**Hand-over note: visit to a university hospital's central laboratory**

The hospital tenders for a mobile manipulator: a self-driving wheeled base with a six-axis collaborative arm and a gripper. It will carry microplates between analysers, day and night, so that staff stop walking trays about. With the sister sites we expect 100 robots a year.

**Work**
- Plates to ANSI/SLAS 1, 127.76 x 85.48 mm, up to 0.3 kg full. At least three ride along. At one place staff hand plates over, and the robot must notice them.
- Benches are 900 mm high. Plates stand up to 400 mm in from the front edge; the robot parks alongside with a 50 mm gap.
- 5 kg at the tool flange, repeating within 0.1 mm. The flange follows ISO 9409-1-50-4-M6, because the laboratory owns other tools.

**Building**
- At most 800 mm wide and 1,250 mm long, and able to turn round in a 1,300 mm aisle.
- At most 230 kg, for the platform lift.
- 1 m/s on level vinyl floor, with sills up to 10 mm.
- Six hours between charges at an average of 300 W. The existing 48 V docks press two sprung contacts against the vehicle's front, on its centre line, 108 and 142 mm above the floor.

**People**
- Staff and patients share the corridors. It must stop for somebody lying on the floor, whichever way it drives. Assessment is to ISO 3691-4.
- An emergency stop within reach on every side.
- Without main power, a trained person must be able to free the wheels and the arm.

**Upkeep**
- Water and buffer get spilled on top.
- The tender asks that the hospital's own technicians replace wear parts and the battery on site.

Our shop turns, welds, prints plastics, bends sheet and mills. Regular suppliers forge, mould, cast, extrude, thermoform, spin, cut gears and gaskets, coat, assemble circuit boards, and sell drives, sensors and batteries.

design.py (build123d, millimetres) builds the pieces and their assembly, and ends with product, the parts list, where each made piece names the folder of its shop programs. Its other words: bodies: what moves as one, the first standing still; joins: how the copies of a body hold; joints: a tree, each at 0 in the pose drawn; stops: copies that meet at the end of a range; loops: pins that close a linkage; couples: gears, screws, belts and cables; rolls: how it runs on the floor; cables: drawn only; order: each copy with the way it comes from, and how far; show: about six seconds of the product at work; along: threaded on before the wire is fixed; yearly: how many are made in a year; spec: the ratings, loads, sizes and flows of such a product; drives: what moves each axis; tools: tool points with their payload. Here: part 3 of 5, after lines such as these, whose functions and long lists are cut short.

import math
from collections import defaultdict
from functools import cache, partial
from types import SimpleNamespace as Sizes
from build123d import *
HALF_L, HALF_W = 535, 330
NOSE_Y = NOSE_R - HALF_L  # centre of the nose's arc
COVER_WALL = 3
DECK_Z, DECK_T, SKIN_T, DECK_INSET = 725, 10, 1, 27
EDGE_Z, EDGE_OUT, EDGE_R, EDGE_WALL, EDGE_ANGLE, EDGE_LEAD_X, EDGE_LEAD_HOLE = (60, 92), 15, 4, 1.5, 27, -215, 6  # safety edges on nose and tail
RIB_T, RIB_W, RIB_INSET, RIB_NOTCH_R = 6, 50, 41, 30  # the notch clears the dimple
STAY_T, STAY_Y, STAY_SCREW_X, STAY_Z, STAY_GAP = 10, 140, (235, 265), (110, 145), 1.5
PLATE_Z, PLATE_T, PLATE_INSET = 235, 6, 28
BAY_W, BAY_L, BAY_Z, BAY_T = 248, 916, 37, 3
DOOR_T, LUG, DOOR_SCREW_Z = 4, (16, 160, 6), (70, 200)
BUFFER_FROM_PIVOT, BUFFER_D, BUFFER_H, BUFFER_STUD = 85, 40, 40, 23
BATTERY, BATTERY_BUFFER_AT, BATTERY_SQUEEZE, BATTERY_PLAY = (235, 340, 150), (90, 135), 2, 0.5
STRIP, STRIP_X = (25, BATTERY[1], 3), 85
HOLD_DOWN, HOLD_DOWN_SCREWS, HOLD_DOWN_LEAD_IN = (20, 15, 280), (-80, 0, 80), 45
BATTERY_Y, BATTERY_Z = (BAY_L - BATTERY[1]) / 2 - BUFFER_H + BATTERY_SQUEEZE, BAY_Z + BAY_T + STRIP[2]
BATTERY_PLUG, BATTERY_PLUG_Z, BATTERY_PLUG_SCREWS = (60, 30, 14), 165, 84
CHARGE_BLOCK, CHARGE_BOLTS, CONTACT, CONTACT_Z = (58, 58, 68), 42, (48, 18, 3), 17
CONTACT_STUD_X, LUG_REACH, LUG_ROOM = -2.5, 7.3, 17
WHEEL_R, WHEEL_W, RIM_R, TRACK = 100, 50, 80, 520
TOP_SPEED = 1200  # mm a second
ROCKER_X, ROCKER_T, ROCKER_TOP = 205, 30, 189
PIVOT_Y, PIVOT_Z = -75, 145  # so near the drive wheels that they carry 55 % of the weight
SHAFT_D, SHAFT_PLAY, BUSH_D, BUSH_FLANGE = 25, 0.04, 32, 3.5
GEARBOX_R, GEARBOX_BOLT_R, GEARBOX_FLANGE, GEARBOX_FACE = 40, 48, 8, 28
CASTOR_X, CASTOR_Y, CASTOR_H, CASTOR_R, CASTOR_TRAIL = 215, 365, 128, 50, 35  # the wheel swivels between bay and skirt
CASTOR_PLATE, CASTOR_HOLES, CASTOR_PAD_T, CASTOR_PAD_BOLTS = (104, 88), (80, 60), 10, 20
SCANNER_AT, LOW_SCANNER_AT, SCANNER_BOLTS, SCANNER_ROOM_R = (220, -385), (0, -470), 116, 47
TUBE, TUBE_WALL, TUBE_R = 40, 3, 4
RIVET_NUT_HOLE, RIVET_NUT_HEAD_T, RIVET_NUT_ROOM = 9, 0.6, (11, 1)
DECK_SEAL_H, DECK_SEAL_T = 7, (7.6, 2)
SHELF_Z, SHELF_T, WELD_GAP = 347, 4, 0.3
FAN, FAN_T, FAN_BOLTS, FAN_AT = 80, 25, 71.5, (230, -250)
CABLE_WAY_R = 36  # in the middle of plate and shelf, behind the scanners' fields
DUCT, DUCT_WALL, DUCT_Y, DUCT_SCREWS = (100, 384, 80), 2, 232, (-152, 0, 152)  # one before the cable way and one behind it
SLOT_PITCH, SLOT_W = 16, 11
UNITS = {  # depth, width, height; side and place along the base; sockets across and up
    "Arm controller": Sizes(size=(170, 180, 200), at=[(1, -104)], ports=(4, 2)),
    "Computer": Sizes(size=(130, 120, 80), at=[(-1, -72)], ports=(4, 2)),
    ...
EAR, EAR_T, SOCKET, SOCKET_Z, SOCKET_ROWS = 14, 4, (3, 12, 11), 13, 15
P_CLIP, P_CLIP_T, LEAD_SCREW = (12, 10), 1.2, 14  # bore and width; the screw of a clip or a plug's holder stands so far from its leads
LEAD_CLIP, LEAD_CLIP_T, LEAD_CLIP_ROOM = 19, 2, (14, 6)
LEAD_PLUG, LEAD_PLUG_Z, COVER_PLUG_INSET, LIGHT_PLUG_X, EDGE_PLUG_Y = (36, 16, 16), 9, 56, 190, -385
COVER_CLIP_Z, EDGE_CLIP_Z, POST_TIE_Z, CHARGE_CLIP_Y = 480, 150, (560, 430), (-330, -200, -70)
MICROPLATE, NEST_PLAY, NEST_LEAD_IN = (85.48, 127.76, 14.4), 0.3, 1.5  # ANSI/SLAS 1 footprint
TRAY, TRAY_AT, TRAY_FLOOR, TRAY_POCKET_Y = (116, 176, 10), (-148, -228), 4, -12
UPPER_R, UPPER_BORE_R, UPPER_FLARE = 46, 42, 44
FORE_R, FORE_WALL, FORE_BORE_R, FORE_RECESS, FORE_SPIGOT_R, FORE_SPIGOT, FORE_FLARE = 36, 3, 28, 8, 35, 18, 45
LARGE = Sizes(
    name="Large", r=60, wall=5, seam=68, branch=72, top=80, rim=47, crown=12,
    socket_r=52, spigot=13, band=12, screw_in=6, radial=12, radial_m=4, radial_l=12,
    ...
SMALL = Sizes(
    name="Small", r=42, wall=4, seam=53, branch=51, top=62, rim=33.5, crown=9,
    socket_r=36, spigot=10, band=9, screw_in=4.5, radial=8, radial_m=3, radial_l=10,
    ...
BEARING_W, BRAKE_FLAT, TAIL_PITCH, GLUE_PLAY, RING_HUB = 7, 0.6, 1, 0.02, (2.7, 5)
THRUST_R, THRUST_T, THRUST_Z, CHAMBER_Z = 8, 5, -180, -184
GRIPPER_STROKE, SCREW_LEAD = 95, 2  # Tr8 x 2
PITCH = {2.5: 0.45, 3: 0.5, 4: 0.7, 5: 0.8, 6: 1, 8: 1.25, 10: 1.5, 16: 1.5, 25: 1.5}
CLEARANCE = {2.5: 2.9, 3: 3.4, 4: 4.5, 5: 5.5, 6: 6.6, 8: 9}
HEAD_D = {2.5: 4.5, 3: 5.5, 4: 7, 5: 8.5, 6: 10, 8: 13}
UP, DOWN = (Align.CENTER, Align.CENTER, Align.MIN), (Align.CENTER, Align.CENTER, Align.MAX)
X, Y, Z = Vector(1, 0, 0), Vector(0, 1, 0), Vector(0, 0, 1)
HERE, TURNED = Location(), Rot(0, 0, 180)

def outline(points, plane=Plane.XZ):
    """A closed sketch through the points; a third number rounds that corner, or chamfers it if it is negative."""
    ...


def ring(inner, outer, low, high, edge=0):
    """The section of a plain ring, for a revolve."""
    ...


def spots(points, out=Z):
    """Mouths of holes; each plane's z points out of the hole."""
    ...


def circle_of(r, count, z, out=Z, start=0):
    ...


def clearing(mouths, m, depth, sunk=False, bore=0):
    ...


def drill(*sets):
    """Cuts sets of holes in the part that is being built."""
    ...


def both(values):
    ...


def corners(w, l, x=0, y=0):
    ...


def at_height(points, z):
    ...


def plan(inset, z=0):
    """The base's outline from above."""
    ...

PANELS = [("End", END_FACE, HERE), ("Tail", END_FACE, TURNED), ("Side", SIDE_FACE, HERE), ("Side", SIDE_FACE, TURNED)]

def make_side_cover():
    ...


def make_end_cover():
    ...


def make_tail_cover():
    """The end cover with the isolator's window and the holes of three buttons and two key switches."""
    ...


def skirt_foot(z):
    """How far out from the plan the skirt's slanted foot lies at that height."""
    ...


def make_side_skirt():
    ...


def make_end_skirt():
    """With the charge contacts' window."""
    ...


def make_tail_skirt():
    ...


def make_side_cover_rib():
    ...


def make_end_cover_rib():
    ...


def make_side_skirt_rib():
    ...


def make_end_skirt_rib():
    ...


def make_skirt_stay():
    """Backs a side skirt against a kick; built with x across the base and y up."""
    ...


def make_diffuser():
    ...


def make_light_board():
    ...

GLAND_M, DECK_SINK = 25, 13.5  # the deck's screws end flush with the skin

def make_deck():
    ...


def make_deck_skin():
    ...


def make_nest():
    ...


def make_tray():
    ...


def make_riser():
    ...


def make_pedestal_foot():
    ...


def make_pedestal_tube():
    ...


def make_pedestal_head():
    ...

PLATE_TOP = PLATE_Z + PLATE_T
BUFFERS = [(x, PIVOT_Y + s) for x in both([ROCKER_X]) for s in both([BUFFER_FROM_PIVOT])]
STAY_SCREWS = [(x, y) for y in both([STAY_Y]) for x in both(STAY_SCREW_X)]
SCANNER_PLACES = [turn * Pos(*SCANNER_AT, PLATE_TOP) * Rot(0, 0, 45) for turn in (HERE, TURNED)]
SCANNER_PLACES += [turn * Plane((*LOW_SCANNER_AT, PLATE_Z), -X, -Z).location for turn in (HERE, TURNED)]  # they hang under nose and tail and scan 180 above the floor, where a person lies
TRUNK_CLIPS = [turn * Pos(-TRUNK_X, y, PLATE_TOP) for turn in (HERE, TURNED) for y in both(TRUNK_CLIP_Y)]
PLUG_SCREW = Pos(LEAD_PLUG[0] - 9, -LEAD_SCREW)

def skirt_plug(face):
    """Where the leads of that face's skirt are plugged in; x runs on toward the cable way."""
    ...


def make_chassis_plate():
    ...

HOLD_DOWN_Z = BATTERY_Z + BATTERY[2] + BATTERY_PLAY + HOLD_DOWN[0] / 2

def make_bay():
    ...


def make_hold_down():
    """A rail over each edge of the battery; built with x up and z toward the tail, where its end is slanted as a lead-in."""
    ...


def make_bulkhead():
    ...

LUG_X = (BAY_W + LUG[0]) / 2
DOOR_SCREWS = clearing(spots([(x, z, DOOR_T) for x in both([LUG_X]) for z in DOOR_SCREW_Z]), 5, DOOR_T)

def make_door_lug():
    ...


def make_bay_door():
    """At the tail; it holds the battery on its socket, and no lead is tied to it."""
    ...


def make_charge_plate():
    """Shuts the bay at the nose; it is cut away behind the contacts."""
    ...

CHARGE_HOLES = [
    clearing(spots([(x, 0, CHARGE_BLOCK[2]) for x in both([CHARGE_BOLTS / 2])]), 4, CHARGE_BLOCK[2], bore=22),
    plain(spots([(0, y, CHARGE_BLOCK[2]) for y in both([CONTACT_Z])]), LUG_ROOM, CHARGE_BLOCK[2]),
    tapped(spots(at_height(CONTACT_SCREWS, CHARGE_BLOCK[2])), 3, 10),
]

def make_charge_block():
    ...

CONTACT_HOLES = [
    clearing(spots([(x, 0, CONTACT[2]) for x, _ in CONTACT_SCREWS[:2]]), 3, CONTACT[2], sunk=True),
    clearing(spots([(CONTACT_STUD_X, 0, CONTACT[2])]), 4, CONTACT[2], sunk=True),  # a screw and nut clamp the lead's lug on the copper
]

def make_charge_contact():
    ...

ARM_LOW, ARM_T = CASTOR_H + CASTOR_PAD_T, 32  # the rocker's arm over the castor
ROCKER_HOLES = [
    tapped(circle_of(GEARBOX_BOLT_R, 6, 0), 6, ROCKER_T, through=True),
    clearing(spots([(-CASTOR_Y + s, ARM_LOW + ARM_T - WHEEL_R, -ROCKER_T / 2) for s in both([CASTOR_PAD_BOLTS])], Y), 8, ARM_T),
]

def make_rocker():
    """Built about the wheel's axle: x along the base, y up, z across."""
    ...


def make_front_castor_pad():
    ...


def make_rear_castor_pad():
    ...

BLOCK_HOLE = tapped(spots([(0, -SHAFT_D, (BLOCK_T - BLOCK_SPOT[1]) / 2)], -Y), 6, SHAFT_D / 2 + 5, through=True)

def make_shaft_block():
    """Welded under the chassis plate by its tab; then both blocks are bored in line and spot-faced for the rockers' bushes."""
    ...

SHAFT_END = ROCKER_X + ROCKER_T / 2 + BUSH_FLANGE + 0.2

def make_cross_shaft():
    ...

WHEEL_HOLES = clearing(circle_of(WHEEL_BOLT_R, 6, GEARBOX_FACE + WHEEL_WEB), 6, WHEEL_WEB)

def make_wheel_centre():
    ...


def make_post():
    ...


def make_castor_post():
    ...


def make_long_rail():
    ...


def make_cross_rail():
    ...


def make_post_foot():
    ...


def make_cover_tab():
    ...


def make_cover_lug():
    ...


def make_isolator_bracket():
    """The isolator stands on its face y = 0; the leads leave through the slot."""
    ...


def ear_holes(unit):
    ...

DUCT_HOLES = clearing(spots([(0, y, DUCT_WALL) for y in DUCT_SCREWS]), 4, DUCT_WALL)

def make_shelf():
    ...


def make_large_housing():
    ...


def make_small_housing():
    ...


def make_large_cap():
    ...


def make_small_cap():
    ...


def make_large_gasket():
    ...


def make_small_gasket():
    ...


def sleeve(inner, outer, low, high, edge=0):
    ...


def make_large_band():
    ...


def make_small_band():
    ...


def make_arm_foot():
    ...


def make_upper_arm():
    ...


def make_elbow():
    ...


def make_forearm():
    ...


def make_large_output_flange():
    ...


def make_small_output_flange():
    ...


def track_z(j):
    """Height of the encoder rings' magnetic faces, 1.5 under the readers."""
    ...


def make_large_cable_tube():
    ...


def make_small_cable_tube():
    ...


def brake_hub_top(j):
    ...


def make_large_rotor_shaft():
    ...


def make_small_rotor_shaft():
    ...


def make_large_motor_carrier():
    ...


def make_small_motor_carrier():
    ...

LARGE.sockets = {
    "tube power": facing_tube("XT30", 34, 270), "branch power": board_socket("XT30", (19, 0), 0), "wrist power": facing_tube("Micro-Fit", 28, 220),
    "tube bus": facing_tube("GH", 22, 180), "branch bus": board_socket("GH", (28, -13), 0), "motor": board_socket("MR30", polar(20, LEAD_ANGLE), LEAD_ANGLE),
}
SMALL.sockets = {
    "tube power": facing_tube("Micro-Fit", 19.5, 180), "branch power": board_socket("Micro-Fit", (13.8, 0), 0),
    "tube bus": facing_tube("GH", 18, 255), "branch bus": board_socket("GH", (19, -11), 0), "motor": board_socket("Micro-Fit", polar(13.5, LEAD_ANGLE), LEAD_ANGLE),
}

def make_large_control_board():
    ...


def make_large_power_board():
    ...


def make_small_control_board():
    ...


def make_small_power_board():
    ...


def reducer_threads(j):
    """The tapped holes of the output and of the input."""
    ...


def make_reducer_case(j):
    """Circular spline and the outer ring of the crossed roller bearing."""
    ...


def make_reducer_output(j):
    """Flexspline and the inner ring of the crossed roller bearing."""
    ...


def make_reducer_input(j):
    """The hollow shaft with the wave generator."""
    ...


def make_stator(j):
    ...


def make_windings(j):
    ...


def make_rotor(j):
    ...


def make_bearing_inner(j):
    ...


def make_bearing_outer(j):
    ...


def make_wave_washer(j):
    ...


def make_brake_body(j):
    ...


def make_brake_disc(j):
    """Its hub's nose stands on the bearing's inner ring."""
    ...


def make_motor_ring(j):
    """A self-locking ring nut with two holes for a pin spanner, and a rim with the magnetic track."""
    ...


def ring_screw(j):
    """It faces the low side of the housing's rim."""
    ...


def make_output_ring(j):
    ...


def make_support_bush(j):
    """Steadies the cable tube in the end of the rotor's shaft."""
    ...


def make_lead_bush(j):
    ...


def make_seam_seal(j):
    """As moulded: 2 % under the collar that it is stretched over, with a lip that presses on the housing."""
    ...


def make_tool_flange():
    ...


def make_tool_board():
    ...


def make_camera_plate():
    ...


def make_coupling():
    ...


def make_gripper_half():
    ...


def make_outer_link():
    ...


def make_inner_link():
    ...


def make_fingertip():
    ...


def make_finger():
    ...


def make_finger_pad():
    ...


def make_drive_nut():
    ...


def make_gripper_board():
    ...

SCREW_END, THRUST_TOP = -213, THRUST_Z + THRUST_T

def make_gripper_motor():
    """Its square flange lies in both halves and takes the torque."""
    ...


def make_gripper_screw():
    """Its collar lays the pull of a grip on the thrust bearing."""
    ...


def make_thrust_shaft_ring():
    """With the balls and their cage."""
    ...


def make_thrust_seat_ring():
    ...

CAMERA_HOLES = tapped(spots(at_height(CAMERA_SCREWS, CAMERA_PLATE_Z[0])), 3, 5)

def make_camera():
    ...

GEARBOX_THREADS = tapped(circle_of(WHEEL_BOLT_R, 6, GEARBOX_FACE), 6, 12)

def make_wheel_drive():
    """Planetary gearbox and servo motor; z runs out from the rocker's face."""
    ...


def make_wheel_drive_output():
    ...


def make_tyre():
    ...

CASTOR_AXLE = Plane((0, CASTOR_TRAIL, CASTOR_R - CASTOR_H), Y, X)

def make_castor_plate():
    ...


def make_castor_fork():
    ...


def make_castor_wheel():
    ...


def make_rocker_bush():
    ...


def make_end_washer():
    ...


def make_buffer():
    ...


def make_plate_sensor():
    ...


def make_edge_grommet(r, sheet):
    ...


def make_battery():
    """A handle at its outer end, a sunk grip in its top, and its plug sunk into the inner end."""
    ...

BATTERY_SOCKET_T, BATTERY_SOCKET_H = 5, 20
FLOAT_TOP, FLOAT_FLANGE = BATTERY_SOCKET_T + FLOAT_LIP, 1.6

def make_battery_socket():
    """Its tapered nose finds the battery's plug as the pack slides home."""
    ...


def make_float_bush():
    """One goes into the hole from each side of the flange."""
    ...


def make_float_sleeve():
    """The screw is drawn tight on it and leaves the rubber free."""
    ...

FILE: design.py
def make_slide_strip():
    with BuildPart() as strip:
        Box(*STRIP, align=UP)
    return strip.part


LUG_T, LUG_BARREL = 1, (5.6, 12)


def make_cable_lug():
    """Bent at a right angle, so that its barrel stands beside the nut."""
    with BuildPart() as lug:
        with BuildSketch():
            Circle(4)
            Rectangle(LUG_REACH, LUG_BARREL[0] - 1, align=(Align.MIN, Align.CENTER))
            Circle(2.15, mode=Mode.SUBTRACT)
        extrude(amount=-LUG_T)
        with Locations((LUG_REACH, 0, 0)):
            Cylinder(LUG_BARREL[0] / 2, LUG_BARREL[1], align=DOWN)
    return lug.part


def make_safety_edge():
    """A hollow rubber profile, bent to the nose; a switch strip behind its face closes within 3 mm, and the chamber gives 10 more."""
    (low, high), axis = EDGE_Z, Axis((0, NOSE_Y, 0), Z)
    plane = Plane((0, -HALF_L, 0), -Y, -X)
    floor, roof, front = low + EDGE_WALL, high - EDGE_WALL, EDGE_OUT - EDGE_WALL
    section = [(skirt_foot(low) + 0.05, low), (EDGE_OUT, low, EDGE_R), (EDGE_OUT, high, EDGE_R), (skirt_foot(high) + 0.05, high)]
    chamber = [(skirt_foot(floor) + EDGE_WALL, floor), (front, floor, EDGE_R - EDGE_WALL), (front, roof, EDGE_R - EDGE_WALL), (skirt_foot(roof) + EDGE_WALL, roof)]
    with BuildPart() as edge:
        revolve(outline(section, plane).rotate(axis, -EDGE_ANGLE), axis, 2 * EDGE_ANGLE)
        revolve(outline(chamber, plane).rotate(axis, -EDGE_ANGLE), axis, 2 * EDGE_ANGLE, mode=Mode.SUBTRACT)
    return edge.part


def make_deck_seal():
    """A foam wedge round the deck's edge, as sold; the covers' rims squeeze it by 30 %."""
    low = DECK_Z - DECK_SEAL_H
    with BuildPart() as seal:
        extrude(plan(DECK_INSET - DECK_SEAL_T[0], low), DECK_SEAL_H, taper=math.degrees(math.atan((DECK_SEAL_T[0] - DECK_SEAL_T[1]) / DECK_SEAL_H)))
        extrude(plan(DECK_INSET, low), DECK_SEAL_H, mode=Mode.SUBTRACT)
    return seal.part


ISOLATOR_H = 46


def make_isolator():
    with BuildPart() as switch:
        with BuildSketch():
            RectangleRounded(*CHARGE_BLOCK[:2], 6)
        extrude(amount=ISOLATOR_H)
        Cylinder(15, 56, align=UP)
        Box(10, 44, CHARGE_BLOCK[2] + 2, align=UP)
        drill(clearing(spots([(x, 0, ISOLATOR_H) for x in both([CHARGE_BOLTS / 2])]), 4, ISOLATOR_H))
    return switch.part


SCANNER_PORTS = [(x, 58, 28) for x in both([12])]  # supply and stop circuit; Ethernet


def make_scanner():
    with BuildPart() as scanner:
        with BuildSketch():
            RectangleRounded(100, 100, 20)
        extrude(amount=38)
        revolve(outline([(0, 38), (34, 38), (42, 72), (43, 72), (43, 80, 3), (0, 80)]))
        with BuildSketch():
            SlotCenterToCenter(SCANNER_BOLTS, 18)
        extrude(amount=RIB_T)
        with Locations(*spots(SCANNER_PORTS, Y)):
            Cylinder(6, 10, align=DOWN)
        drill(clearing(spots([(x, 0, RIB_T) for x in both([SCANNER_BOLTS / 2])]), 5, RIB_T))
    return scanner.part


def unit_ports(unit):
    across, up = unit.ports
    return [(-SOCKET[0], (k - (across - 1) / 2) * SLOT_PITCH, SOCKET_Z + row * SOCKET_ROWS) for row in range(up) for k in range(across)]


def make_unit(name):
    """A boxed electric unit with mounting ears, cooling ribs and keyed sockets."""
    unit = UNITS[name]
    depth, w, h = unit.size
    with BuildPart() as box:
        with BuildSketch(Plane((depth / 2, 0, 0))):
            RectangleRounded(depth, w, 3)
        extrude(amount=h)
        with Locations((depth / 2, 0)):
            Box(depth + 2 * EAR, w - 6, EAR_T, align=UP)
        if depth > 120:
            with Locations(*[(depth / 2, y, h) for y in both(range(5, w // 2 - 6, 10))]):
                Box(depth - 16, 5, 8, mode=Mode.SUBTRACT)
        with Locations(*unit_ports(unit)):
            Box(*SOCKET, align=(Align.MIN, Align.CENTER, Align.CENTER))
        drill(clearing(spots(at_height(ear_holes(unit), EAR_T)), 4, EAR_T))
    return box.part


def make_duct():
    w, l, h = DUCT
    with BuildPart() as duct:
        Box(w, l, h, align=UP)
        with Locations((0, 0, DUCT_WALL)):
            Box(w - 2 * DUCT_WALL, l, h, align=UP, mode=Mode.SUBTRACT)
        with Locations((0, 0, 2 * DUCT_WALL)), GridLocations(0, SLOT_PITCH, 1, l // SLOT_PITCH):
            Box(w, SLOT_W, h, align=UP, mode=Mode.SUBTRACT)
        drill(DUCT_HOLES)
    return duct.part


def make_duct_lid():
    w, l, h = DUCT
    with BuildPart() as lid:
        with Locations((0, 0, h + DUCT_WALL)):
            Box(w + 2 * DUCT_WALL, l, 10, align=DOWN)
        Box(w, l, h, align=UP, mode=Mode.SUBTRACT)
    return lid.part


def make_p_clip():
    r = P_CLIP[0] / 2 + P_CLIP_T
    with BuildPart() as clip:
        with BuildSketch(Plane.XZ):
            Rectangle(LEAD_SCREW + 5, 2 * P_CLIP_T, align=Align.MIN)
            with Locations((0, r)):
                Circle(r)
                Circle(r - P_CLIP_T, mode=Mode.SUBTRACT)
        extrude(amount=P_CLIP[1] / 2, both=True)
        drill(clearing(spots([(LEAD_SCREW, 0, 2 * P_CLIP_T)]), 4, 2 * P_CLIP_T))
    return clip.part


def make_lead_clip():
    """A base with its tie; up to three leads run through it along x."""
    w, h = LEAD_CLIP_ROOM
    with BuildPart() as clip:
        Box(LEAD_CLIP, LEAD_CLIP, LEAD_CLIP_T, align=UP)
        with BuildSketch(Plane.YZ):
            with Locations((0, LEAD_CLIP_T + h / 2)):
                SlotOverall(w + 2 * TIE_T, h + 2 * TIE_T)
                SlotOverall(w, h, mode=Mode.SUBTRACT)
        extrude(amount=TIE_W / 2, both=True)
    return clip.part


LEAD_PLUG_HOLE = clearing(spots([PLUG_SCREW.position + EAR_T * Z]), 4, EAR_T)


def make_lead_plug():
    l, w, h = LEAD_PLUG
    with BuildPart() as plug:
        with Locations((l / 3, 0)):
            Box(2 * l / 3, w, h, align=(Align.MIN, Align.CENTER, Align.MIN))
        with Locations((0, 0, LEAD_PLUG_Z)):
            Box(l / 3, w - 2, h - 6, align=(Align.MIN, Align.CENTER, Align.CENTER))
        with Locations(PLUG_SCREW):
            Box(12, 2 * LEAD_SCREW - w, EAR_T, align=UP)
        drill(LEAD_PLUG_HOLE)
    return plug.part


def make_fan():
    with BuildPart() as fan:
        with BuildSketch():
            RectangleRounded(FAN, FAN, 4)
            Circle(FAN / 2 - 2, mode=Mode.SUBTRACT)
            with GridLocations(FAN_BOLTS, FAN_BOLTS, 2, 2):
                Circle(2.25, mode=Mode.SUBTRACT)
        extrude(amount=FAN_T)
        Cylinder(16, FAN_T - 2, align=UP)
        with PolarLocations(0, 2, 0, 180):
            Box(FAN - 2, 3, 3, align=UP)
        with Locations((0, 0, 13)):
            with PolarLocations(25, 7):
                Box(22, 20, 1.2, rotation=(40, 0, 0))
    return fan.part


STOP_CONTACTS_END = -47


def make_stop_button():
    """Collar and threaded body; z = 0 is the panel's face."""
    with BuildPart() as body:
        revolve(outline([(0, -13), (11, -13), (11, 0), (14.75, 0), (14.75, 11, 1.2), (0, 11)]))
    return body.part


def make_stop_head():
    with BuildPart() as head:
        revolve(outline([(0, 11), (9, 11), (9, 17), (20, 17, 1.5), (20, 35, 9), (0, 35)]))
    return head.part


def make_button_cap():
    return sleeve(0, 11.5, 11, 13.5, 0.5)


def make_key_lock():
    """The key is drawn out."""
    with BuildPart() as lock:
        revolve(ring(0, 9, 11, 15, 0.8))
        with Locations((0, 0, 15)):
            Box(2, 9, 3, align=DOWN, mode=Mode.SUBTRACT)
    return lock.part


def make_stop_nut():
    return sleeve(11, 14.5, -COVER_WALL - 6, -COVER_WALL, 0.4)


def make_stop_contacts():
    with BuildPart() as blocks:
        with Locations((0, 0, -13)):
            Box(29.5, 29.5, 6, align=DOWN)
            with GridLocations(10, 0, 2, 1):
                Box(9.7, 38, -13 - STOP_CONTACTS_END, align=DOWN)
    return blocks.part


def make_gland(m, stud, across, height, bore):
    with BuildPart() as gland:
        with BuildSketch():
            RegularPolygon(across / 2, 6, major_radius=False)
        extrude(amount=5)
        revolve(outline([(0, -stud), (m / 2, -stud, -0.8), (m / 2, 5), (across / 2 - 1, 5), (across / 2 - 1, height, 3), (0, height)]))
        Hole(bore / 2)
    return gland.part


def make_microplate():
    with BuildPart() as plate:
        with BuildSketch():
            RectangleRounded(*MICROPLATE[:2], 3.2)
        extrude(amount=MICROPLATE[2])
        with BuildSketch(Plane.XY.offset(MICROPLATE[2])):
            with GridLocations(19.3, 19.3, 4, 6):
                Circle(7.8)
        extrude(amount=-11, mode=Mode.SUBTRACT)
    return plate.part


def make_hole_insert(height):
    """The lamp's lens, or the body of the grommet, in a 10 mm hole of a gripper half."""
    with BuildPart() as insert:
        revolve(outline([(0, -5.5), (5.01, -5.5, -0.4), (5.01, 0), (6.5, 0), (6.5, height, 0.3 * height), (0, height)]))
    return insert.part


GROMMET_H, GROMMET_SPOUT = 11, 16


def make_grommet():
    """Moulded on the cable; it takes the pull, and turns the cable away from the camera's view."""
    with BuildPart() as relief:
        add(make_hole_insert(GROMMET_H))
        with Locations(Plane.YZ * Pos(0, GROMMET_H / 2)):
            Cone(4.2, 3.2, GROMMET_SPOUT, align=UP)
    return relief.part


FOOT_SOCKET_H, FOOT_PLUG_Z = 18, (8, 48)


def make_foot_socket():
    with BuildPart() as socket:
        with BuildSketch():
            RegularPolygon(9, 6, major_radius=False)
        extrude(amount=5)
        revolve(ring(0, 8, -8, FOOT_SOCKET_H, 0.6))
    return socket.part


def make_foot_plug():
    low, high = FOOT_PLUG_Z
    with BuildPart() as plug:
        revolve(outline([(8, low), (10.5, low, -0.6), (10.5, low + 14, -0.6), (9, low + 14), (9, high - 10), (6.5, high, 1), (0, high), (0, FOOT_SOCKET_H), (8, FOOT_SOCKET_H)]))
    return plug.part


def make_tool_socket():
    with BuildPart() as socket:
        revolve(outline([(0, -9), (4, -9, -0.5), (4, 0), (5, 0), (5, 5, -0.5), (3, 5), (3, 1), (0, 1)]))
    return socket.part


TIE_W, TIE_T, BUNDLE_R = 5, 1.4, 6.5


def make_cable_tie(r):
    """Round a tube of that radius and the cables beside it."""
    lean = math.degrees(math.acos((r - BUNDLE_R) / (r + BUNDLE_R)))
    with BuildPart() as tie:
        with BuildSketch():
            for grow, mode in ((TIE_T, Mode.ADD), (0, Mode.SUBTRACT)):
                with BuildLine():
                    a = CenterArc((0, 0), r + grow, lean, 360 - 2 * lean)
                    b = CenterArc((r + BUNDLE_R, 0), BUNDLE_R + grow, -lean, 2 * lean)
                    Line(a @ 1, b @ 0)
                    Line(b @ 1, a @ 0)
                make_face(mode=mode)
        extrude(amount=TIE_W / 2, both=True)
    return tie.part


def make_post_tie():
    """Round a post and the cables that come down its rear face."""
    with BuildPart() as tie:
        with BuildSketch(Plane((0, ARM_CABLE_D / 2, 0))):
            for grow, mode in ((TIE_T, Mode.ADD), (0.03, Mode.SUBTRACT)):
                RectangleRounded(TUBE + 2 * grow, TUBE + ARM_CABLE_D + 2 * grow, TUBE_R + grow, mode=mode)
        extrude(amount=TIE_W / 2, both=True)
    return tie.part


# ================================================================ screws, pins and standoffs
def key_socket(m, z, depth):
    with BuildSketch(Plane.XY.offset(z)) as socket:
        RegularPolygon({2.5: 2, 3: 2.5, 4: 3, 5: 4, 6: 5, 8: 6}[m] / 2 * depth, 6, major_radius=False)
    return socket.sketch


def make_cap_screw(m, length):
    with BuildPart() as screw:
        revolve(outline([(0, -length), (m / 2, -length, -0.1 * m), (m / 2, 0), (HEAD_D[m] / 2, 0), (HEAD_D[m] / 2, m, -0.1 * m), (0, m)]))
        extrude(key_socket(m, m, 1), -0.55 * m, mode=Mode.SUBTRACT)
    return screw.part


def make_sunk_screw(m, length):
    with BuildPart() as screw:
        revolve(outline([(0, -length), (m / 2, -length, -0.1 * m), (m / 2, -0.62 * m), (1.12 * m, 0), (0, 0)]))
        extrude(key_socket(m, 0, 0.8), -0.44 * m, mode=Mode.SUBTRACT)
    return screw.part


def make_button_screw(m, length):
    r = {4: 7.6, 8: 14}[m] / 2
    with BuildPart() as screw:
        revolve(outline([(0, -length), (m / 2, -length, -0.1 * m), (m / 2, 0), (r, 0), (r, 0.2 * m, 0.15 * m), (0.4 * m, 0.55 * m), (0, 0.55 * m)]))
        extrude(key_socket(m, 0.55 * m, 0.8), -0.33 * m, mode=Mode.SUBTRACT)
    return screw.part


def make_nut(m, across, height):
    with BuildPart() as nut:
        with BuildSketch():
            RegularPolygon(across / 2, 6, major_radius=False, rotation=30)
            Circle(m / 2, mode=Mode.SUBTRACT)
        extrude(amount=height)
    return nut.part

def make_set_screw(m, length):
    with BuildPart() as screw:
        revolve(ring(0, m / 2, -length, 0, 0.1 * m))
        extrude(key_socket(m, 0, 0.67), -0.5 * m, mode=Mode.SUBTRACT)
    return screw.part


def make_pin(d, length):
    return sleeve(0, d / 2, 0, length, 0.1 * d)


def make_rivet_nut():
    with BuildPart() as nut:
        revolve(outline([(3, -13.9), (4.45, -13.9, -0.4), (4.45, 0), (4.95, 0), (4.95, RIVET_NUT_HEAD_T), (3.6, RIVET_NUT_HEAD_T), (3.6, -7.4), (3, -7.4)]))
    return nut.part


STUD = 5


def standoff_thread(length):
    return min(length - 0.5, 6)


def make_standoff(length):
    with BuildPart() as standoff:
        with BuildSketch():
            RegularPolygon(2.75, 6, major_radius=False)
        extrude(amount=length)
        Cylinder(1.5, STUD, align=DOWN)
        with Locations((0, 0, length)):
            Cylinder(1.5, standoff_thread(length), align=DOWN, mode=Mode.SUBTRACT)
    return standoff.part


# ================================================================ the parts list
def made(shape, material, finish, **more):
    return Sizes(shape=shape, entry={"material": material, "finish": finish, **more})


def bought(shape, name, material, finish, grams, **more):
    return Sizes(shape=shape, entry={"bought": name, "material": material, "finish": finish, "grams": grams, **more})


def listed(v):
    return [round(c, 10) + 0.0 for c in Vector(v)]


def thread(male, d, start, end, pitch=None):
    return {"male": male, "d": d, "pitch": pitch or PITCH[d], "from": listed(start), "to": listed(end)}


def threads_of(holes):
    return [thread(False, holes.tap, mouth.origin, mouth.offset(-holes.thread).origin, holes.pitch) for mouth in holes.mouths]


def stud(m, length, pitch=None):
    return [thread(True, m, (0, 0, 0), (0, 0, -length), pitch)]


WHITE, BLUE, BLACK, SILVER = "#ecebe6 paint", "#2f6fb5 plastic", "#1b1b1e anodised", "aluminium"
STEEL, ALUMINIUM, CASTING = "mild steel S235", "aluminium 6061-T6", "aluminium A356"
COATED, SKIRT_BLACK, DARK = "black paint", "#161618 plastic", "black plastic"
WHEEL_DRIVE = "wheel drive: servo motor 48 V 400 W with encoder and brake, planetary gearbox 20 to 1"
CASTOR = "plate castor for vehicles, 128 high, offset 35, polyurethane wheel 100 x 32, 150 kg"
STOP = "low emergency stop button for a 22 mm hole, 40 mm head, two NC contacts 24 V 3 A"
BUTTON = "flush push button for a 22 mm hole, two contacts 24 V 3 A"
WHEEL_KEY = "key switch for a 22 mm hole, 0 and 1, the key comes out at 0 only, two contacts 24 V 3 A"
ARM_KEY = "key selector switch for a 22 mm hole, 0 and 1 to 6, the key comes out at 0 only, coded contacts 24 V 3 A"
FLOAT_MOUNT = "soft mounting bush in two halves for a 14 mm hole in a 5 mm plate, with its flanged sleeve for M4"
WIRING_DUCT = "slotted wiring duct 100 x 80 with its lid, cut to 384"
GRIPPER_MOTOR = "brushless gear motor 22 x 62, 24 V 20 W, 0.3 N m, with Hall sensors and a collared Tr8 x 2 lead screw"
THRUST_BEARING = "thrust ball bearing F8-16M, 8 x 16 x 5"
UNIT_NAMES = {  # as sold, material and grams
    "Arm controller": ("arm controller 48 V 1000 W, CAN master, with safe stop, safety-rated limits on arm travel and force, a limit on the load's reach, braking resistor, a release input for one chosen joint and a 24 V 3 A RS-485 tool port", "aluminium", 4200),
    "Computer": ("fanless industrial computer 24 V 45 W with wireless LAN, a shutdown input and a powered digital input", "aluminium", 1500),
    "Converter": ("DC converter 48 V to 24 V, 350 W", "aluminium", 900),
    "Power manager": ("power manager 48 V 10 A: a self-holding switch with a push-button input and shutdown lines for a computer", "aluminium", 180),
    "Fuse holder": ("fuse holder with 50 A 58 V fuse", "copper in a PA6 case", 110),
    "Contactor": ("DC contactor 80 V 100 A with a mirror contact, coil 24 V 3 W", "copper in a PA6 case", 450),
    "Power terminal": ("two-pole distribution block 100 A, with a branch fused at 10 A", "brass in a PA6 case", 180),
    "Drive terminal": ("two-pole fuse block 100 A, with three branches fused at 20 A", "brass in a PA6 case", 200),
    "Precharge unit": ("precharge relay with a 22 ohm 50 W resistor, coil 24 V 1 W", "aluminium", 160),
    "Wheel driver": ("servo driver 48 V, 12 A, 36 A peak, 24 V logic, CANopen, with STO, safe speed, braking resistor, brake output and release input", "aluminium", 420),
    "Safety controller": ("two-channel safety controller 24 V 5 W with speed monitor", "PC", 600),
    "Network switch": ("Ethernet switch, 8 ports, 24 V 5 W", "aluminium", 300),
    "Control terminal": ("fused 24 V distribution terminal, 18 ways", "brass in a PA6 case", 300),
    "Standby battery": ("standby NiMH battery 24 V 2 Ah with its charger and two fused outputs", "ABS", 750),
    "Release relay": ("two-channel safety relay 24 V 3 A with a signalling contact", "PC", 140),
    "Speaker": ("speaker 4 ohm 3 W in its box", "ABS", 60),
}

PIECES = {
    "Side cover": made(make_side_cover, "ABS", "#ecebe6 plastic"),
    "End cover": made(make_end_cover, "ABS", "#ecebe6 plastic"),
    "Tail cover": made(make_tail_cover, "ABS", "#ecebe6 plastic"),
    "Side skirt": made(make_side_skirt, "ABS", SKIRT_BLACK),
    "End skirt": made(make_end_skirt, "ABS", SKIRT_BLACK),
    "Tail skirt": made(make_tail_skirt, "ABS", SKIRT_BLACK),
    "Side cover rib": made(make_side_cover_rib, "ABS", DARK),
    "End cover rib": made(make_end_cover_rib, "ABS", DARK),
    "Side skirt rib": made(make_side_skirt_rib, "ABS", DARK),
    "End skirt rib": made(make_end_skirt_rib, "ABS", DARK),
    "Skirt stay": made(make_skirt_stay, ALUMINIUM, SILVER),
    "Diffuser": made(make_diffuser, "acrylic", "#b4ff9a plastic"),
    "Light board": made(make_light_board, "FR4", "green"),
    "Deck": made(make_deck, ALUMINIUM, SILVER),
    "Deck skin": made(make_deck_skin, "stainless steel 304", "stainless steel"),
    "Nest": made(make_nest, ALUMINIUM, SILVER),
    "Black nest": made(make_nest, ALUMINIUM, BLACK, folder="nest"),
    "Tray": made(make_tray, "acetal (POM)", "white plastic"),
    "Riser": made(make_riser, ALUMINIUM, SILVER),
    "Pedestal foot": made(make_pedestal_foot, ALUMINIUM, BLACK),
    "Pedestal tube": made(make_pedestal_tube, ALUMINIUM, BLACK),
    "Pedestal head": made(make_pedestal_head, ALUMINIUM, BLACK),
    "Chassis plate": made(make_chassis_plate, STEEL, COATED),
    "Bay": made(make_bay, STEEL, COATED),
    "Bulkhead": made(make_bulkhead, STEEL, COATED),
    "Hold down": made(make_hold_down, "acetal (POM)", "white plastic"),
    "Castor post": made(make_castor_post, STEEL, COATED),
    "Rear castor pad": made(make_rear_castor_pad, STEEL, COATED),
    "Front castor pad": made(make_front_castor_pad, STEEL, "zinc steel"),
    "Door lug": made(make_door_lug, STEEL, COATED),
    "Bay door": made(make_bay_door, STEEL, COATED),
    "Charge plate": made(make_charge_plate, STEEL, COATED),
    "Charge block": made(make_charge_block, "acetal (POM)", DARK),
    "Charge contact": made(make_charge_contact, "copper", "#4a4440 metal"),
    "Rocker": made(make_rocker, ALUMINIUM, SILVER),
    "Shaft block": made(make_shaft_block, STEEL, COATED),
    "Cross shaft": made(make_cross_shaft, "steel C45", "steel"),
    "Wheel centre": made(make_wheel_centre, ALUMINIUM, SILVER),
    "Post foot": made(make_post_foot, STEEL, COATED),
    "Post": made(make_post, STEEL, COATED),
    "Shelf": made(make_shelf, STEEL, COATED),
    "Long rail": made(make_long_rail, STEEL, COATED),
    "Cross rail": made(make_cross_rail, STEEL, COATED),
    "Cover tab": made(make_cover_tab, STEEL, COATED),
    "Cover lug": made(make_cover_lug, STEEL, COATED),
    "Isolator bracket": made(make_isolator_bracket, STEEL, COATED),
    "Arm foot": made(make_arm_foot, ALUMINIUM, WHITE),
    "Upper arm": made(make_upper_arm, ALUMINIUM, WHITE),
    "Elbow": made(make_elbow, CASTING, WHITE),
    "Forearm": made(make_forearm, ALUMINIUM, WHITE),
    "Large housing": made(make_large_housing, CASTING, WHITE),
    "Small housing": made(make_small_housing, CASTING, WHITE),
    "Large cap": made(make_large_cap, "ABS", BLUE),
    "Small cap": made(make_small_cap, "ABS", BLUE),
    "Large gasket": made(make_large_gasket, "foam", "black rubber"),
    "Small gasket": made(make_small_gasket, "foam", "black rubber"),
    "Large band": made(make_large_band, "silicone", "#ecebe6 plastic"),
    "Small band": made(make_small_band, "silicone", "#ecebe6 plastic"),
    "Large output flange": made(make_large_output_flange, "aluminium 7075-T6", SILVER),
    "Small output flange": made(make_small_output_flange, "aluminium 7075-T6", SILVER),
    "Large cable tube": made(make_large_cable_tube, ALUMINIUM, SILVER),
    "Small cable tube": made(make_small_cable_tube, ALUMINIUM, SILVER),
    "Large rotor shaft": made(make_large_rotor_shaft, "steel C45", "steel"),
    "Small rotor shaft": made(make_small_rotor_shaft, "steel C45", "steel"),
    "Large motor carrier": made(make_large_motor_carrier, ALUMINIUM, SILVER),
    "Small motor carrier": made(make_small_motor_carrier, ALUMINIUM, SILVER),
    "Large control board": made(make_large_control_board, "FR4", "green"),
    "Small control board": made(make_small_control_board, "FR4", "green"),
    "Large power board": made(make_large_power_board, "FR4", "green"),
    "Small power board": made(make_small_power_board, "FR4", "green"),
    "Tool flange": made(make_tool_flange, ALUMINIUM, SILVER),
    "Tool board": made(make_tool_board, "FR4", "green"),
    "Camera plate": made(make_camera_plate, ALUMINIUM, BLACK),
    "Coupling": made(make_coupling, ALUMINIUM, SILVER),
    "Gripper half": made(make_gripper_half, ALUMINIUM, BLACK),
    "Outer link": made(make_outer_link, ALUMINIUM, BLACK),
    "Inner link": made(make_inner_link, ALUMINIUM, BLACK),
    "Fingertip": made(make_fingertip, ALUMINIUM, BLACK),
    "Finger": made(make_finger, ALUMINIUM, BLACK),
    "Finger pad": made(make_finger_pad, "rubber NBR", "black rubber"),
    "Drive nut": made(make_drive_nut, "phosphor bronze", "bronze"),
    "Gripper board": made(make_gripper_board, "FR4", "green"),
    "Wheel drive": bought(make_wheel_drive, WHEEL_DRIVE, "steel", "black paint", 3300),
    "Wheel drive output": bought(make_wheel_drive_output, WHEEL_DRIVE, "steel", "steel", 800, threads=threads_of(GEARBOX_THREADS)),
    "Tyre": bought(make_tyre, "polyurethane tyre 200 x 50 for bonding, bore 160", "polyurethane", "#303030 rubber", 1250),
    "Castor plate": bought(make_castor_plate, CASTOR, "zinc steel", "zinc steel", 295),
    "Castor fork": bought(make_castor_fork, CASTOR, "zinc steel", "zinc steel", 304),
    "Castor wheel": bought(make_castor_wheel, CASTOR, "polyurethane", "#303030 rubber", 198),
    "Rocker bush": bought(make_rocker_bush, "flanged sintered bronze bush 25 x 32 x 16", "sintered bronze", "bronze", 42),
    "End washer": bought(make_end_washer, "thick washer 8.4 x 36 x 4", "steel", "zinc steel", 30),
    "Buffer": bought(make_buffer, "rubber buffer 40 x 40 with M8 stud, 130 N/mm", "rubber", "black rubber", 85, threads=stud(8, BUFFER_STUD)),
    "Rivet nut": bought(make_rivet_nut, "blind rivet nut M6, reduced head, sheet 0.5-3, steel", "zinc steel", "zinc steel", 3.4, threads=[thread(False, 6, (0, 0, -7.4), (0, 0, -13.9))]),
    "Large washer": bought(partial(sleeve, 2.65, 7.5, 0, 1), "large or penny washer ISO7093 M5, 15 x 1, zinc steel", "mild steel", "zinc steel", 1.2),
    "Battery": bought(make_battery, "LiFePO4 battery pack 48 V 40 Ah with BMS, protection, thermistors, two handles and a blind-mate plug with a switched charge port", "steel", COATED, 19000),
    "Battery socket": bought(make_battery_socket, "blind-mate panel socket: 2 x 75 A, 2 x 30 A for charging, 4 signal contacts", "PA6", DARK, 90),
    "Float bush": bought(make_float_bush, FLOAT_MOUNT, "rubber EPDM", "black rubber", 1.1),
    "Float sleeve": bought(make_float_sleeve, FLOAT_MOUNT, "zinc steel", "zinc steel", 2.9),
    "Slide strip": bought(make_slide_strip, "self-adhesive nylon slide strip 25 x 3, 340 long", "PA6", "white plastic", 29),
    "Cable lug": bought(make_cable_lug, "angled ring lug M4 for 4 mm2, tinned copper", "copper", "tin", 2.5),
    "Safety edge": bought(make_safety_edge, "self-adhesive pressure-sensitive safety edge, 520 long, with 8.2 kilohm end resistor", "rubber EPDM", "black rubber", 160),
    "Deck seal": bought(make_deck_seal, "self-adhesive wedge seal of closed-cell foam, 7 high, 2.9 m", "foam", "grey rubber", 20),
    "Isolator": bought(make_isolator, "battery isolator switch 48 V 100 A", "PA6", DARK, 190),
    "Scanner": bought(make_scanner, "safety laser scanner 275 degrees, 24 V 7 W, with switched fields and an Ethernet port for its scans", "aluminium", COATED, 700),
    "Fan": bought(make_fan, "fan 80 x 25, 24 V 2 W", "PBT", DARK, 85),
    "Stop button": bought(make_stop_button, STOP, "PA6", DARK, 14, threads=stud(22, 13, 1.5)),
    "Stop head": bought(make_stop_head, STOP, "PA6", "#b0201c plastic", 14),
    "Stop nut": bought(make_stop_nut, STOP, "PA6", "grey plastic", 4, threads=[thread(False, 22, (0, 0, -COVER_WALL - 6), (0, 0, -COVER_WALL), 1.5)]),
    "Stop contacts": bought(make_stop_contacts, STOP, "PA6", "grey plastic", 28),
    "Duct": bought(make_duct, WIRING_DUCT, "PVC", "grey plastic", 165),
    "Duct lid": bought(make_duct_lid, WIRING_DUCT, "PVC", "grey plastic", 130),
    "P-clip": bought(make_p_clip, "nylon P-clip 12 mm, 10 wide, M4, black", "PA6", DARK, 0.95),
    "Lead clip": bought(make_lead_clip, "self-adhesive tie base 19 x 19 with its tie", "PA6", DARK, 1.1),
    "Lead plug": bought(make_lead_plug, "keyed and latched in-line plug and socket, 12 poles, 24 V 5 A, with a mounting ear", "PA6", DARK, 11),
    "Post tie": bought(make_post_tie, "cable tie 4.8 x 200", "PA6", DARK, 1.2),
    "Plate sensor": bought(make_plate_sensor, "photoelectric presence sensor 24 V, with M5 stud", "PBT", DARK, 18, threads=stud(5, TRAY[2])),
    "Microplate": bought(make_microplate, "microplate, 24 wells, ANSI/SLAS 1", "PS", DARK, 65, prop=True),
    "Deck gland": bought(lambda: make_gland(GLAND_M, 11, 30, 28, 17.5), "cable gland M25 with an insert for four cables", "PA6", DARK, 35, threads=stud(GLAND_M, 11)),
    "Foot socket": bought(make_foot_socket, "keyed round panel socket with M16 stud, 2 x 25 A and 4 signal contacts", "brass", "nickel", 24,
                          threads=stud(16, 8) + [thread(True, 16, (0, 0, FOOT_SOCKET_H), (0, 0, FOOT_PLUG_Z[0] - 1), 1)]),
    "Foot plug": bought(make_foot_plug, "keyed round cable plug with coupling nut, 2 x 25 A and 4 signal contacts", "brass", "nickel", 45,
                        threads=[thread(False, 16, (0, 0, FOOT_PLUG_Z[0]), (0, 0, FOOT_SOCKET_H), 1)]),
    "Tool socket": bought(make_tool_socket, "M8 panel socket, 4 poles, 24 V 1 A and bus", "brass", "nickel", 6, threads=stud(8, 9, 1.25)),
    "Camera": bought(make_camera, "Ethernet camera 42 x 42 x 26, 24 V 3 W", "aluminium", COATED, 70, threads=threads_of(CAMERA_HOLES)),
    "Gripper motor": bought(make_gripper_motor, GRIPPER_MOTOR, "steel", "steel", 145),
    "Gripper screw": bought(make_gripper_screw, GRIPPER_MOTOR, "steel", "steel", 20, threads=[thread(True, 8, (0, 0, SCREW_END), (0, 0, CHAMBER_Z), SCREW_LEAD)]),
    "Thrust shaft ring": bought(make_thrust_shaft_ring, THRUST_BEARING, "bearing steel", "bright steel", 2.6),
    "Thrust seat ring": bought(make_thrust_seat_ring, THRUST_BEARING, "bearing steel", "bright steel", 1.5),
    "Lamp lens": bought(lambda: make_hole_insert(1.5), "press-in lens for an LED, 10 mm", "PC", "#2a6cff plastic", 0.7),
    "Grommet": bought(make_grommet, "right-angle strain relief for a 10 mm hole, moulded on the 5 mm cable", "PVC", DARK, 3),
    "Upper arm tie": bought(lambda: make_cable_tie(UPPER_R + 0.03), "cable tie 4.8 x 370", "PA6", DARK, 2),
    "Forearm tie": bought(lambda: make_cable_tie(FORE_R + 0.03), "cable tie 4.8 x 300", "PA6", DARK, 1.6),
}
for name, (sold_as, material, grams) in UNIT_NAMES.items():
    PIECES[name] = bought(partial(make_unit, name), sold_as, material, "grey paint" if material == "aluminium" else "grey plastic", grams)
for kind, sold_as, face, material, finish, grams in (("Button", BUTTON, make_button_cap, "PA6", "grey plastic", 2), ("Wheel key", WHEEL_KEY, make_key_lock, "brass", "nickel", 8),
                                                     ("Arm key", ARM_KEY, make_key_lock, "brass", "nickel", 8)):
    PIECES[f"{kind} collar"] = bought(make_stop_button, sold_as, "PA6", DARK, 14, threads=stud(22, 13, 1.5))
    PIECES[f"{kind} cap"] = bought(face, sold_as, material, finish, grams)
    PIECES[f"{kind} nut"] = bought(make_stop_nut, sold_as, "PA6", "grey plastic", 4, threads=PIECES["Stop nut"].entry["threads"])
    PIECES[f"{kind} contacts"] = bought(make_stop_contacts, sold_as, "PA6", "grey plastic", 28)
for sheet in (PLATE_T, SHELF_T):
    sold_as = f"rubber grommet for a {2 * CABLE_WAY_R} mm hole, {2 * CABLE_WAY_R} x {2 * CABLE_WAY_R - 6}, {sheet} mm panel"
    PIECES[f"Edge grommet {2 * CABLE_WAY_R}x{sheet}"] = bought(partial(make_edge_grommet, CABLE_WAY_R, sheet), sold_as, "rubber EPDM", "black rubber", round(CABLE_WAY_R * (sheet + 8) / 50))

JOINT_UNITS = {  # names as sold, and grams
    "Large": Sizes(reducer="strain wave reducer, high-torque hollow unit 25, 100 to 1, 140 N m average, 204 peak", motor="frameless torque motor 76 x 25, bore 40, 48 V, 2.06 N m",
                   brake="hollow spring-applied brake 2.8 N m, 24 V 10 W", bearing="BEARING 6806", grams=(1400, 420, 230, 257, 152, 247, 272, 42), rated=140, peak=200),
    "Small": Sizes(reducer="strain wave reducer, hollow unit 17, 100 to 1, 24 N m", motor="frameless torque motor 50 x 14, bore 26, 48 V, 0.42 N m",
                   brake="hollow spring-applied brake 0.5 N m, 24 V 4 W", bearing="BEARING 6804", grams=(520, 180, 100, 69, 43, 49, 80, 15), rated=24, peak=54),
}
for j in (LARGE, SMALL):
    unit = JOINT_UNITS[j.name]
    case, output, shaft, stack, windings, rotor, brake, disc = unit.grams
    for name, piece in {
        "reducer": bought(partial(make_reducer_case, j), unit.reducer, "alloy steel", "grey steel", case),
        "reducer output": bought(partial(make_reducer_output, j), unit.reducer, "bearing steel", "bright steel", output, threads=threads_of(reducer_threads(j)[0])),
        "wave generator": bought(partial(make_reducer_input, j), unit.reducer, "alloy steel", "bright steel", shaft, threads=threads_of(reducer_threads(j)[1])),
        "stator": bought(partial(make_stator, j), unit.motor, "laminated silicon steel", "steel", stack),
        "windings": bought(partial(make_windings, j), unit.motor, "copper, potted", "copper", windings),
        "rotor": bought(partial(make_rotor, j), unit.motor, "steel ring with neodymium magnets", "nickel", rotor),
        "bearing inner ring": Sizes(shape=partial(make_bearing_inner, j), entry={"bought": unit.bearing}),
        "bearing outer ring": Sizes(shape=partial(make_bearing_outer, j), entry={"bought": unit.bearing}),
        "wave washer": bought(partial(make_wave_washer, j), f"wave washer for a {2 * j.bearing_r[1]} mm bearing seat", "spring steel", "blackened steel", 1.5),
        "brake": bought(partial(make_brake_body, j), unit.brake, "steel", "blackened steel", brake),
        "brake disc": bought(partial(make_brake_disc, j), unit.brake, "steel", "steel", disc),
        "motor encoder ring": bought(partial(make_motor_ring, j), f"magnetic encoder ring on a nylon-insert lock nut M{2 * j.tail_r} x {TAIL_PITCH}, track {2 * j.track_r[1]} mm", "aluminium", "#40342c plastic", 14,
                                     threads=[thread(False, 2 * j.tail_r, (0, 0, brake_hub_top(j)), (0, 0, track_z(j) - 2.5), TAIL_PITCH)]),
        "output encoder ring": bought(partial(make_output_ring, j), f"magnetic encoder ring on a set-screw hub, track {2 * j.track_r[0]} mm", "steel", "#40342c plastic", 14, threads=threads_of(ring_screw(j))),
        "support bush": bought(partial(make_support_bush, j), f"flanged polymer bush {2 * j.shaft_bore_r} x 6", "PTFE", "white plastic", 1),
        "lead bush": bought(partial(make_lead_bush, j), f"slit press-in cable bush for a {j.window[0]} x {j.window[1]} window", "PA6", DARK, 0.2),
        "seam seal": bought(partial(make_seam_seal, j), f"face seal ring {2 * j.r} x 4, NBR", "rubber NBR", "black rubber", 3),
    }.items():
        PIECES[f"{j.name} {name}"] = piece


def standard(name, sold_as, shape, finish="blackened steel"):
    PIECES.setdefault(name, Sizes(shape=shape, entry={"bought": sold_as, "finish": finish}))
    return name


def screw(m, length, sunk=False):
    if sunk:
        return standard(f"Countersunk screw M{m}x{length}", f"ISO10642 M{m}x{length}", partial(make_sunk_screw, m, length), "stainless steel")
    return standard(f"Cap screw M{m}x{length}", f"ISO4762 M{m}x{length}", partial(make_cap_screw, m, length))


def button_screw(m, length):
    return standard(f"Button head screw M{m}x{length}", f"ISO7380 M{m}x{length}", partial(make_button_screw, m, length), "stainless steel")


def pin(d, length):
    name = f"Pin {d}x{length}"
    PIECES[name] = bought(partial(make_pin, d, length), f"hardened dowel pin {d} m6 x {length}, steel, ISO 8734", "hardened steel, 60 HRC", "ground steel", round(0.0061 * d * d * length, 1))
    return name


def standoff(length):
    name = f"Standoff M3x{length}"
    PIECES[name] = bought(partial(make_standoff, length), f"male-female hexagon standoff M3 x {length} + {STUD}, brass", "brass", "brass", round(0.2 * length + 0.3, 1),
                          threads=stud(3, STUD) + [thread(False, 3, (0, 0, length), (0, 0, length - standoff_thread(length)))])
    return name


# ================================================================ where each piece goes, and in what order
PLACES, BODIES = defaultdict(list), {"base": []}
JOINS, JOINTS, COUPLES, LOOPS, STOPS, DRIVES, WHEELS = ([] for _ in range(7))


def frame_at(origin, x_dir, z_dir):
    return Plane(origin, x_dir, z_dir).location


def point(frame, *p):
    return (frame * Pos(*p)).position


def way(frame, v=Z):
    return point(frame, v) - frame.position


def copy(piece, place=HERE, body="base"):
    PLACES[piece].append(place)
    name = f"{piece}-{len(PLACES[piece])}"
    BODIES.setdefault(body, []).append(name)
    return name


def join(how, one, *others):
    JOINS.extend([one, other, how] for other in others)


def put(copies, source=None, travel=0, **more):
    step = {"put": [copies] if isinstance(copies, str) else list(copies), **more}
    return [step | {"from": listed(source), "travel": travel} if source else step]


def aside(name, steps, source=None, travel=0):
    """A group that is built on the bench and then put in."""
    return [{"group": name, "steps": steps}, *put("@" + name, source, travel)]


def fasten(piece, seats, travel, body="base"):
    """One step for each direction that the copies come from."""
    by_way = defaultdict(list)
    for seat in seats:
        by_way[tuple(round(c, 6) for c in way(seat))].append(copy(piece, seat, body))
    return [step for source, names in by_way.items() for step in put(names, source, travel)]


def screws(holes, length, frame=HERE, body="base", travel=0):
    """Screws in metal go in with a medium thread-locker."""
    m = next(m for m, d in CLEARANCE.items() if d == holes.d)
    down = holes.bore[1] if holes.bore else 0.05 * bool(holes.sink)
    return fasten(screw(m, length, bool(holes.sink)), [frame * mouth.offset(-down).location for mouth in holes.mouths], travel or length + down + 5, body)


def screws_at(points, z, m, length, out=Z, frame=HERE, body="base", travel=0):
    return screws(clearing(spots(at_height(points, z), out), m, 0), length, frame, body, travel)


def hinge(name, on, moves, at, axis, **more):
    JOINTS.append({"name": name, "type": "hinge", "on": on, "moves": moves, "at": listed(at), "axis": listed(axis), **more})


# ---------------------------------------------------------------- base
def fit_grommet(z, sheet):
    return put(copy(f"Edge grommet {2 * CABLE_WAY_R}x{sheet}", Pos(0, 0, z)), Z, 20)


def fit_clips(holder, seats):
    clips = [copy("Lead clip", seat) for seat in seats]
    join("glue", holder, *clips)
    return [step for clip, seat in zip(clips, seats) for step in put(clip, way(seat), 15)]


def fit_plugs(places):
    return put([copy("Lead plug", place) for place in places], Z, 30) + fasten(screw(4, 8), [place * LEAD_PLUG_HOLE.mouths[0].location for place in places], 20)


def fit_chassis():
    plate, bay, wall = copy("Chassis plate", Pos(0, 0, PLATE_Z)), copy("Bay"), copy("Bulkhead", BULKHEAD_FRAME)
    lugs = [[copy("Door lug", turn * NOSE_DOOR * Pos(x, 0, -LUG[2])) for x in both([LUG_X])] for turn in (HERE, TURNED)]
    blocks = [copy("Shaft block", frame) for frame in BLOCK_FRAMES]
    posts = [copy("Castor post", Pos(x, CASTOR_Y, ARM_LOW)) for x in both([CASTOR_X])]
    pads = [copy("Rear castor pad", Pos(x, CASTOR_Y, CASTOR_H)) for x in both([CASTOR_X])]
    join("weld", bay, plate, wall, *lugs[0], *lugs[1])
    join("weld", plate, *blocks)
    for post, pad in zip(posts, pads):
        join("weld", post, plate, pad)
    steps = put(bay) + put(wall, Z, 220) + put(lugs[0], -Y, 20) + put(lugs[1], Y, 20) + put(plate, Z, 30) + put(blocks + posts, -Z, 220) + put(pads, -Z, 120)
    steps += fit_grommet(PLATE_Z, PLATE_T) + fit_clips(bay, [frame_at((0, y, BAY_Z + BAY_T), Y, Z) for y in CHARGE_CLIP_Y])
    steps += put([copy("P-clip", place) for place in TRUNK_CLIPS], Z, 20) + fasten(screw(4, 8), [place * Pos(LEAD_SCREW, 0, 2 * P_CLIP_T) for place in TRUNK_CLIPS], 20)
    return steps + fit_plugs([turn * skirt_plug(face) for _, face, turn in PANELS]) + fit_battery_guides(bay)


def fit_battery_guides(bay):
    """Strips and rails guide the pack within 0.5 and take its loads; the socket floats and takes none."""
    side = BAY_W / 2 - BAY_T
    strips = [copy("Slide strip", Pos(x, BATTERY_Y, BAY_Z + BAY_T)) for x in both([STRIP_X])]
    strips += [copy("Slide strip", frame_at((s * side, BATTERY_Y, BATTERY_Z + BATTERY[2] / 2), Z, -s * X)) for s in (1, -1)]
    join("glue", bay, *strips)
    steps = put(strips, Y, 400) + put([copy("Hold down", frame_at((x, BATTERY_Y, HOLD_DOWN_Z), Z, Y)) for x in both([side - HOLD_DOWN[1] / 2])], Y, 400)
    for s in (1, -1):
        steps += screws(clearing(spots([(s * BAY_W / 2, BATTERY_Y + y, HOLD_DOWN_Z) for y in HOLD_DOWN_SCREWS], s * X), 5, 0), 16)
    seats = [BATTERY_SOCKET_FRAME * Pos(x, 0) for x in both([BATTERY_PLUG_SCREWS / 2])]
    bench = put(copy("Battery socket", BATTERY_SOCKET_FRAME)) + fasten("Float bush", [seat * face for face in (Pos(0, 0, BATTERY_SOCKET_T), Rot(180, 0, 0)) for seat in seats], 30)
    bench += fasten("Float sleeve", seats, 30)
    return steps + aside("battery socket", bench, -Y, 560) + fasten(screw(4, 16), [seat * Pos(0, 0, FLOAT_TOP + FLOAT_FLANGE) for seat in seats], 25)


def fit_castor(name, x, y, body):
    frame = Pos(x, y, CASTOR_H)
    parts = [copy("Castor plate", frame, body), copy("Castor fork", frame, f"{name} fork"), copy("Castor wheel", frame, f"{name} wheel")]
    hinge(f"{name} swivel", body, f"{name} fork", frame.position, Z)
    hinge(f"{name} wheel", f"{name} fork", f"{name} wheel", point(frame, CASTOR_AXLE.origin), X)
    WHEELS.append([f"{name} wheel", parts[2]])
    return put(parts, -Z, 100) + screws_at(corners(*CASTOR_HOLES), -3, 8, 12, -Z, frame, body)


def fit_rocker(side, s):
    """Rocker, wheel drive, wheel and front castor of the side toward s * x."""
    body, wheel, out = f"{side} rocker", f"{side} wheel", s * X
    frame = frame_at((s * ROCKER_X + ROCKER_T / 2, 0, WHEEL_R), Y, X)
    axle = frame_at((s * (ROCKER_X + ROCKER_T / 2), 0, WHEEL_R), Y, out)
    rocker = copy("Rocker", frame, body)
    bushes = [copy("Rocker bush", frame_at((s * ROCKER_X + k * ROCKER_T / 2, PIVOT_Y, PIVOT_Z), Y, k * X), body) for k in (1, -1)]
    pad = copy("Front castor pad", Pos(s * CASTOR_X, -CASTOR_Y, CASTOR_H) * Rot(0, 0, 90 - 90 * s), body)
    buffers = [copy("Buffer", frame_at((x, y, PLATE_Z), X, -Z)) for x, y in BUFFERS if x * s > 0]
    join("press", rocker, *bushes)
    swing = math.degrees(math.asin((PLATE_Z - BUFFER_H - ROCKER_TOP) / (BUFFER_FROM_PIVOT + BUFFER_D / 2)))
    hinge(body, "base", body, (s * ROCKER_X, PIVOT_Y, PIVOT_Z), X, range=[-swing, swing], holds_by="load")  # the floor holds it, under its wheel and its castor
    STOPS.extend({"joint": body, "at": at, "between": [rocker, buffer]} for at, buffer in zip((swing, -swing), buffers))
    bench = put(rocker) + put(bushes[0], X, 20) + put(bushes[1], -X, 20) + put(pad, -Z, 60) + screws(ROCKER_HOLES[1], 40, frame, body, 80)
    bench += fit_castor(f"{side} front castor", s * CASTOR_X, -CASTOR_Y, body)
    end = frame_at((s * SHAFT_END, PIVOT_Y, PIVOT_Z), Y, out)
    steps = put(buffers, -Z, 220) + aside(body, bench, out, 200) + put(copy("End washer", end), out, 100) + fasten(button_screw(8, 20), [end * Pos(0, 0, 4)], 25)
    drive = [copy("Wheel drive", axle, body), copy("Wheel drive output", axle, wheel)]
    centre, tyre = copy("Wheel centre", axle, wheel), copy("Tyre", axle, wheel)
    join("glue", centre, tyre)
    hinge(wheel, body, wheel, (s * TRACK / 2, 0, WHEEL_R), X)
    DRIVES.append({"joint": wheel, "by": drive, "rated": 24, "peak": 70, "speed": round(math.degrees(TOP_SPEED / WHEEL_R)), "brake": True})
    WHEELS.append([wheel, tyre])
    steps += put(drive, out, 300) + screws(clearing(circle_of(GEARBOX_BOLT_R, 6, GEARBOX_FLANGE), 6, 0), 25, axle, body)
    return steps + aside(wheel, put(centre) + put(tyre, out, 60), out, 100) + screws(WHEEL_HOLES, 20, axle, wheel)

def fit_running_gear():
    grub = standard("Set screw M6x12", "ISO4026 M6x12", partial(make_set_screw, 6, 12))
    steps = put(copy("Cross shaft", frame_at((0, PIVOT_Y, PIVOT_Z), Y, X)), X, 560)
    steps += fasten(grub, [frame * BLOCK_HOLE.mouths[0].offset(12 - (SHAFT_D + SHAFT_PLAY) / 2).location for frame in BLOCK_FRAMES], 20)
    for side, s in SIDES:
        steps += fit_castor(f"{side} rear castor", s * CASTOR_X, CASTOR_Y, "base") + fit_rocker(side, s)
    stays = [copy("Skirt stay", turn * frame_at((0, y + STAY_T / 2, 0), X, -Y)) for turn in (HERE, TURNED) for y in both([STAY_Y])]
    return steps + put(stays[:2], X, 120) + put(stays[2:], -X, 120) + screws_at(STAY_SCREWS, PLATE_TOP, 5, 16)


def fit_power():
    """The battery is drawn out at the tail by its handle, once that cover, skirt, scanner and door are off."""
    tail, (x, z) = TURNED * NOSE_DOOR, BATTERY_BUFFER_AT
    door = put(copy("Bay door", tail)) + fasten("Buffer", [tail * mouth.location for mouth in spots([(x, z, 0), (-x, z, 0)], -Z)], 30)
    steps = put(copy("Battery", Pos(0, BATTERY_Y, BATTERY_Z)), Y, 400) + aside("tail door", door, Y, 80) + screws(DOOR_SCREWS, 10, tail)
    dock = put(copy("Charge plate", NOSE_DOOR)) + put(copy("Charge block", CHARGE_FRAME), -Y, 20) + screws(CHARGE_HOLES[0], 50, CHARGE_FRAME)
    nut = standard("Nut M4", "ISO4032 M4", partial(make_nut, 4, 7, 3.2), "stainless steel")
    for pole, frame in zip(("plus", "minus"), CONTACT_FRAMES):
        lug = frame * Pos(CONTACT_STUD_X, 0, 0)
        contact = put(copy("Charge contact", frame)) + screws(CONTACT_HOLES[1], 10, frame) + put(copy("Cable lug", lug), Y, 20) + put(copy(nut, lug * Pos(0, 0, -LUG_T - 3.2)), Y, 20)
        dock += aside(f"{pole} contact", contact, -Y, 20) + screws(CONTACT_HOLES[0], 10, frame)
    steps += aside("dock", dock, -Y, 80) + screws(DOOR_SCREWS, 10, NOSE_DOOR)
    for place in SCANNER_PLACES:
        steps += put(copy("Scanner", place), *((Z, 30) if way(place).Z > 0 else (math.copysign(1, place.position.Y) * Y, 150))) + screws_at([(x, 0) for x in both([SCANNER_BOLTS / 2])], RIB_T, 5, 12, Z, place)
    return steps
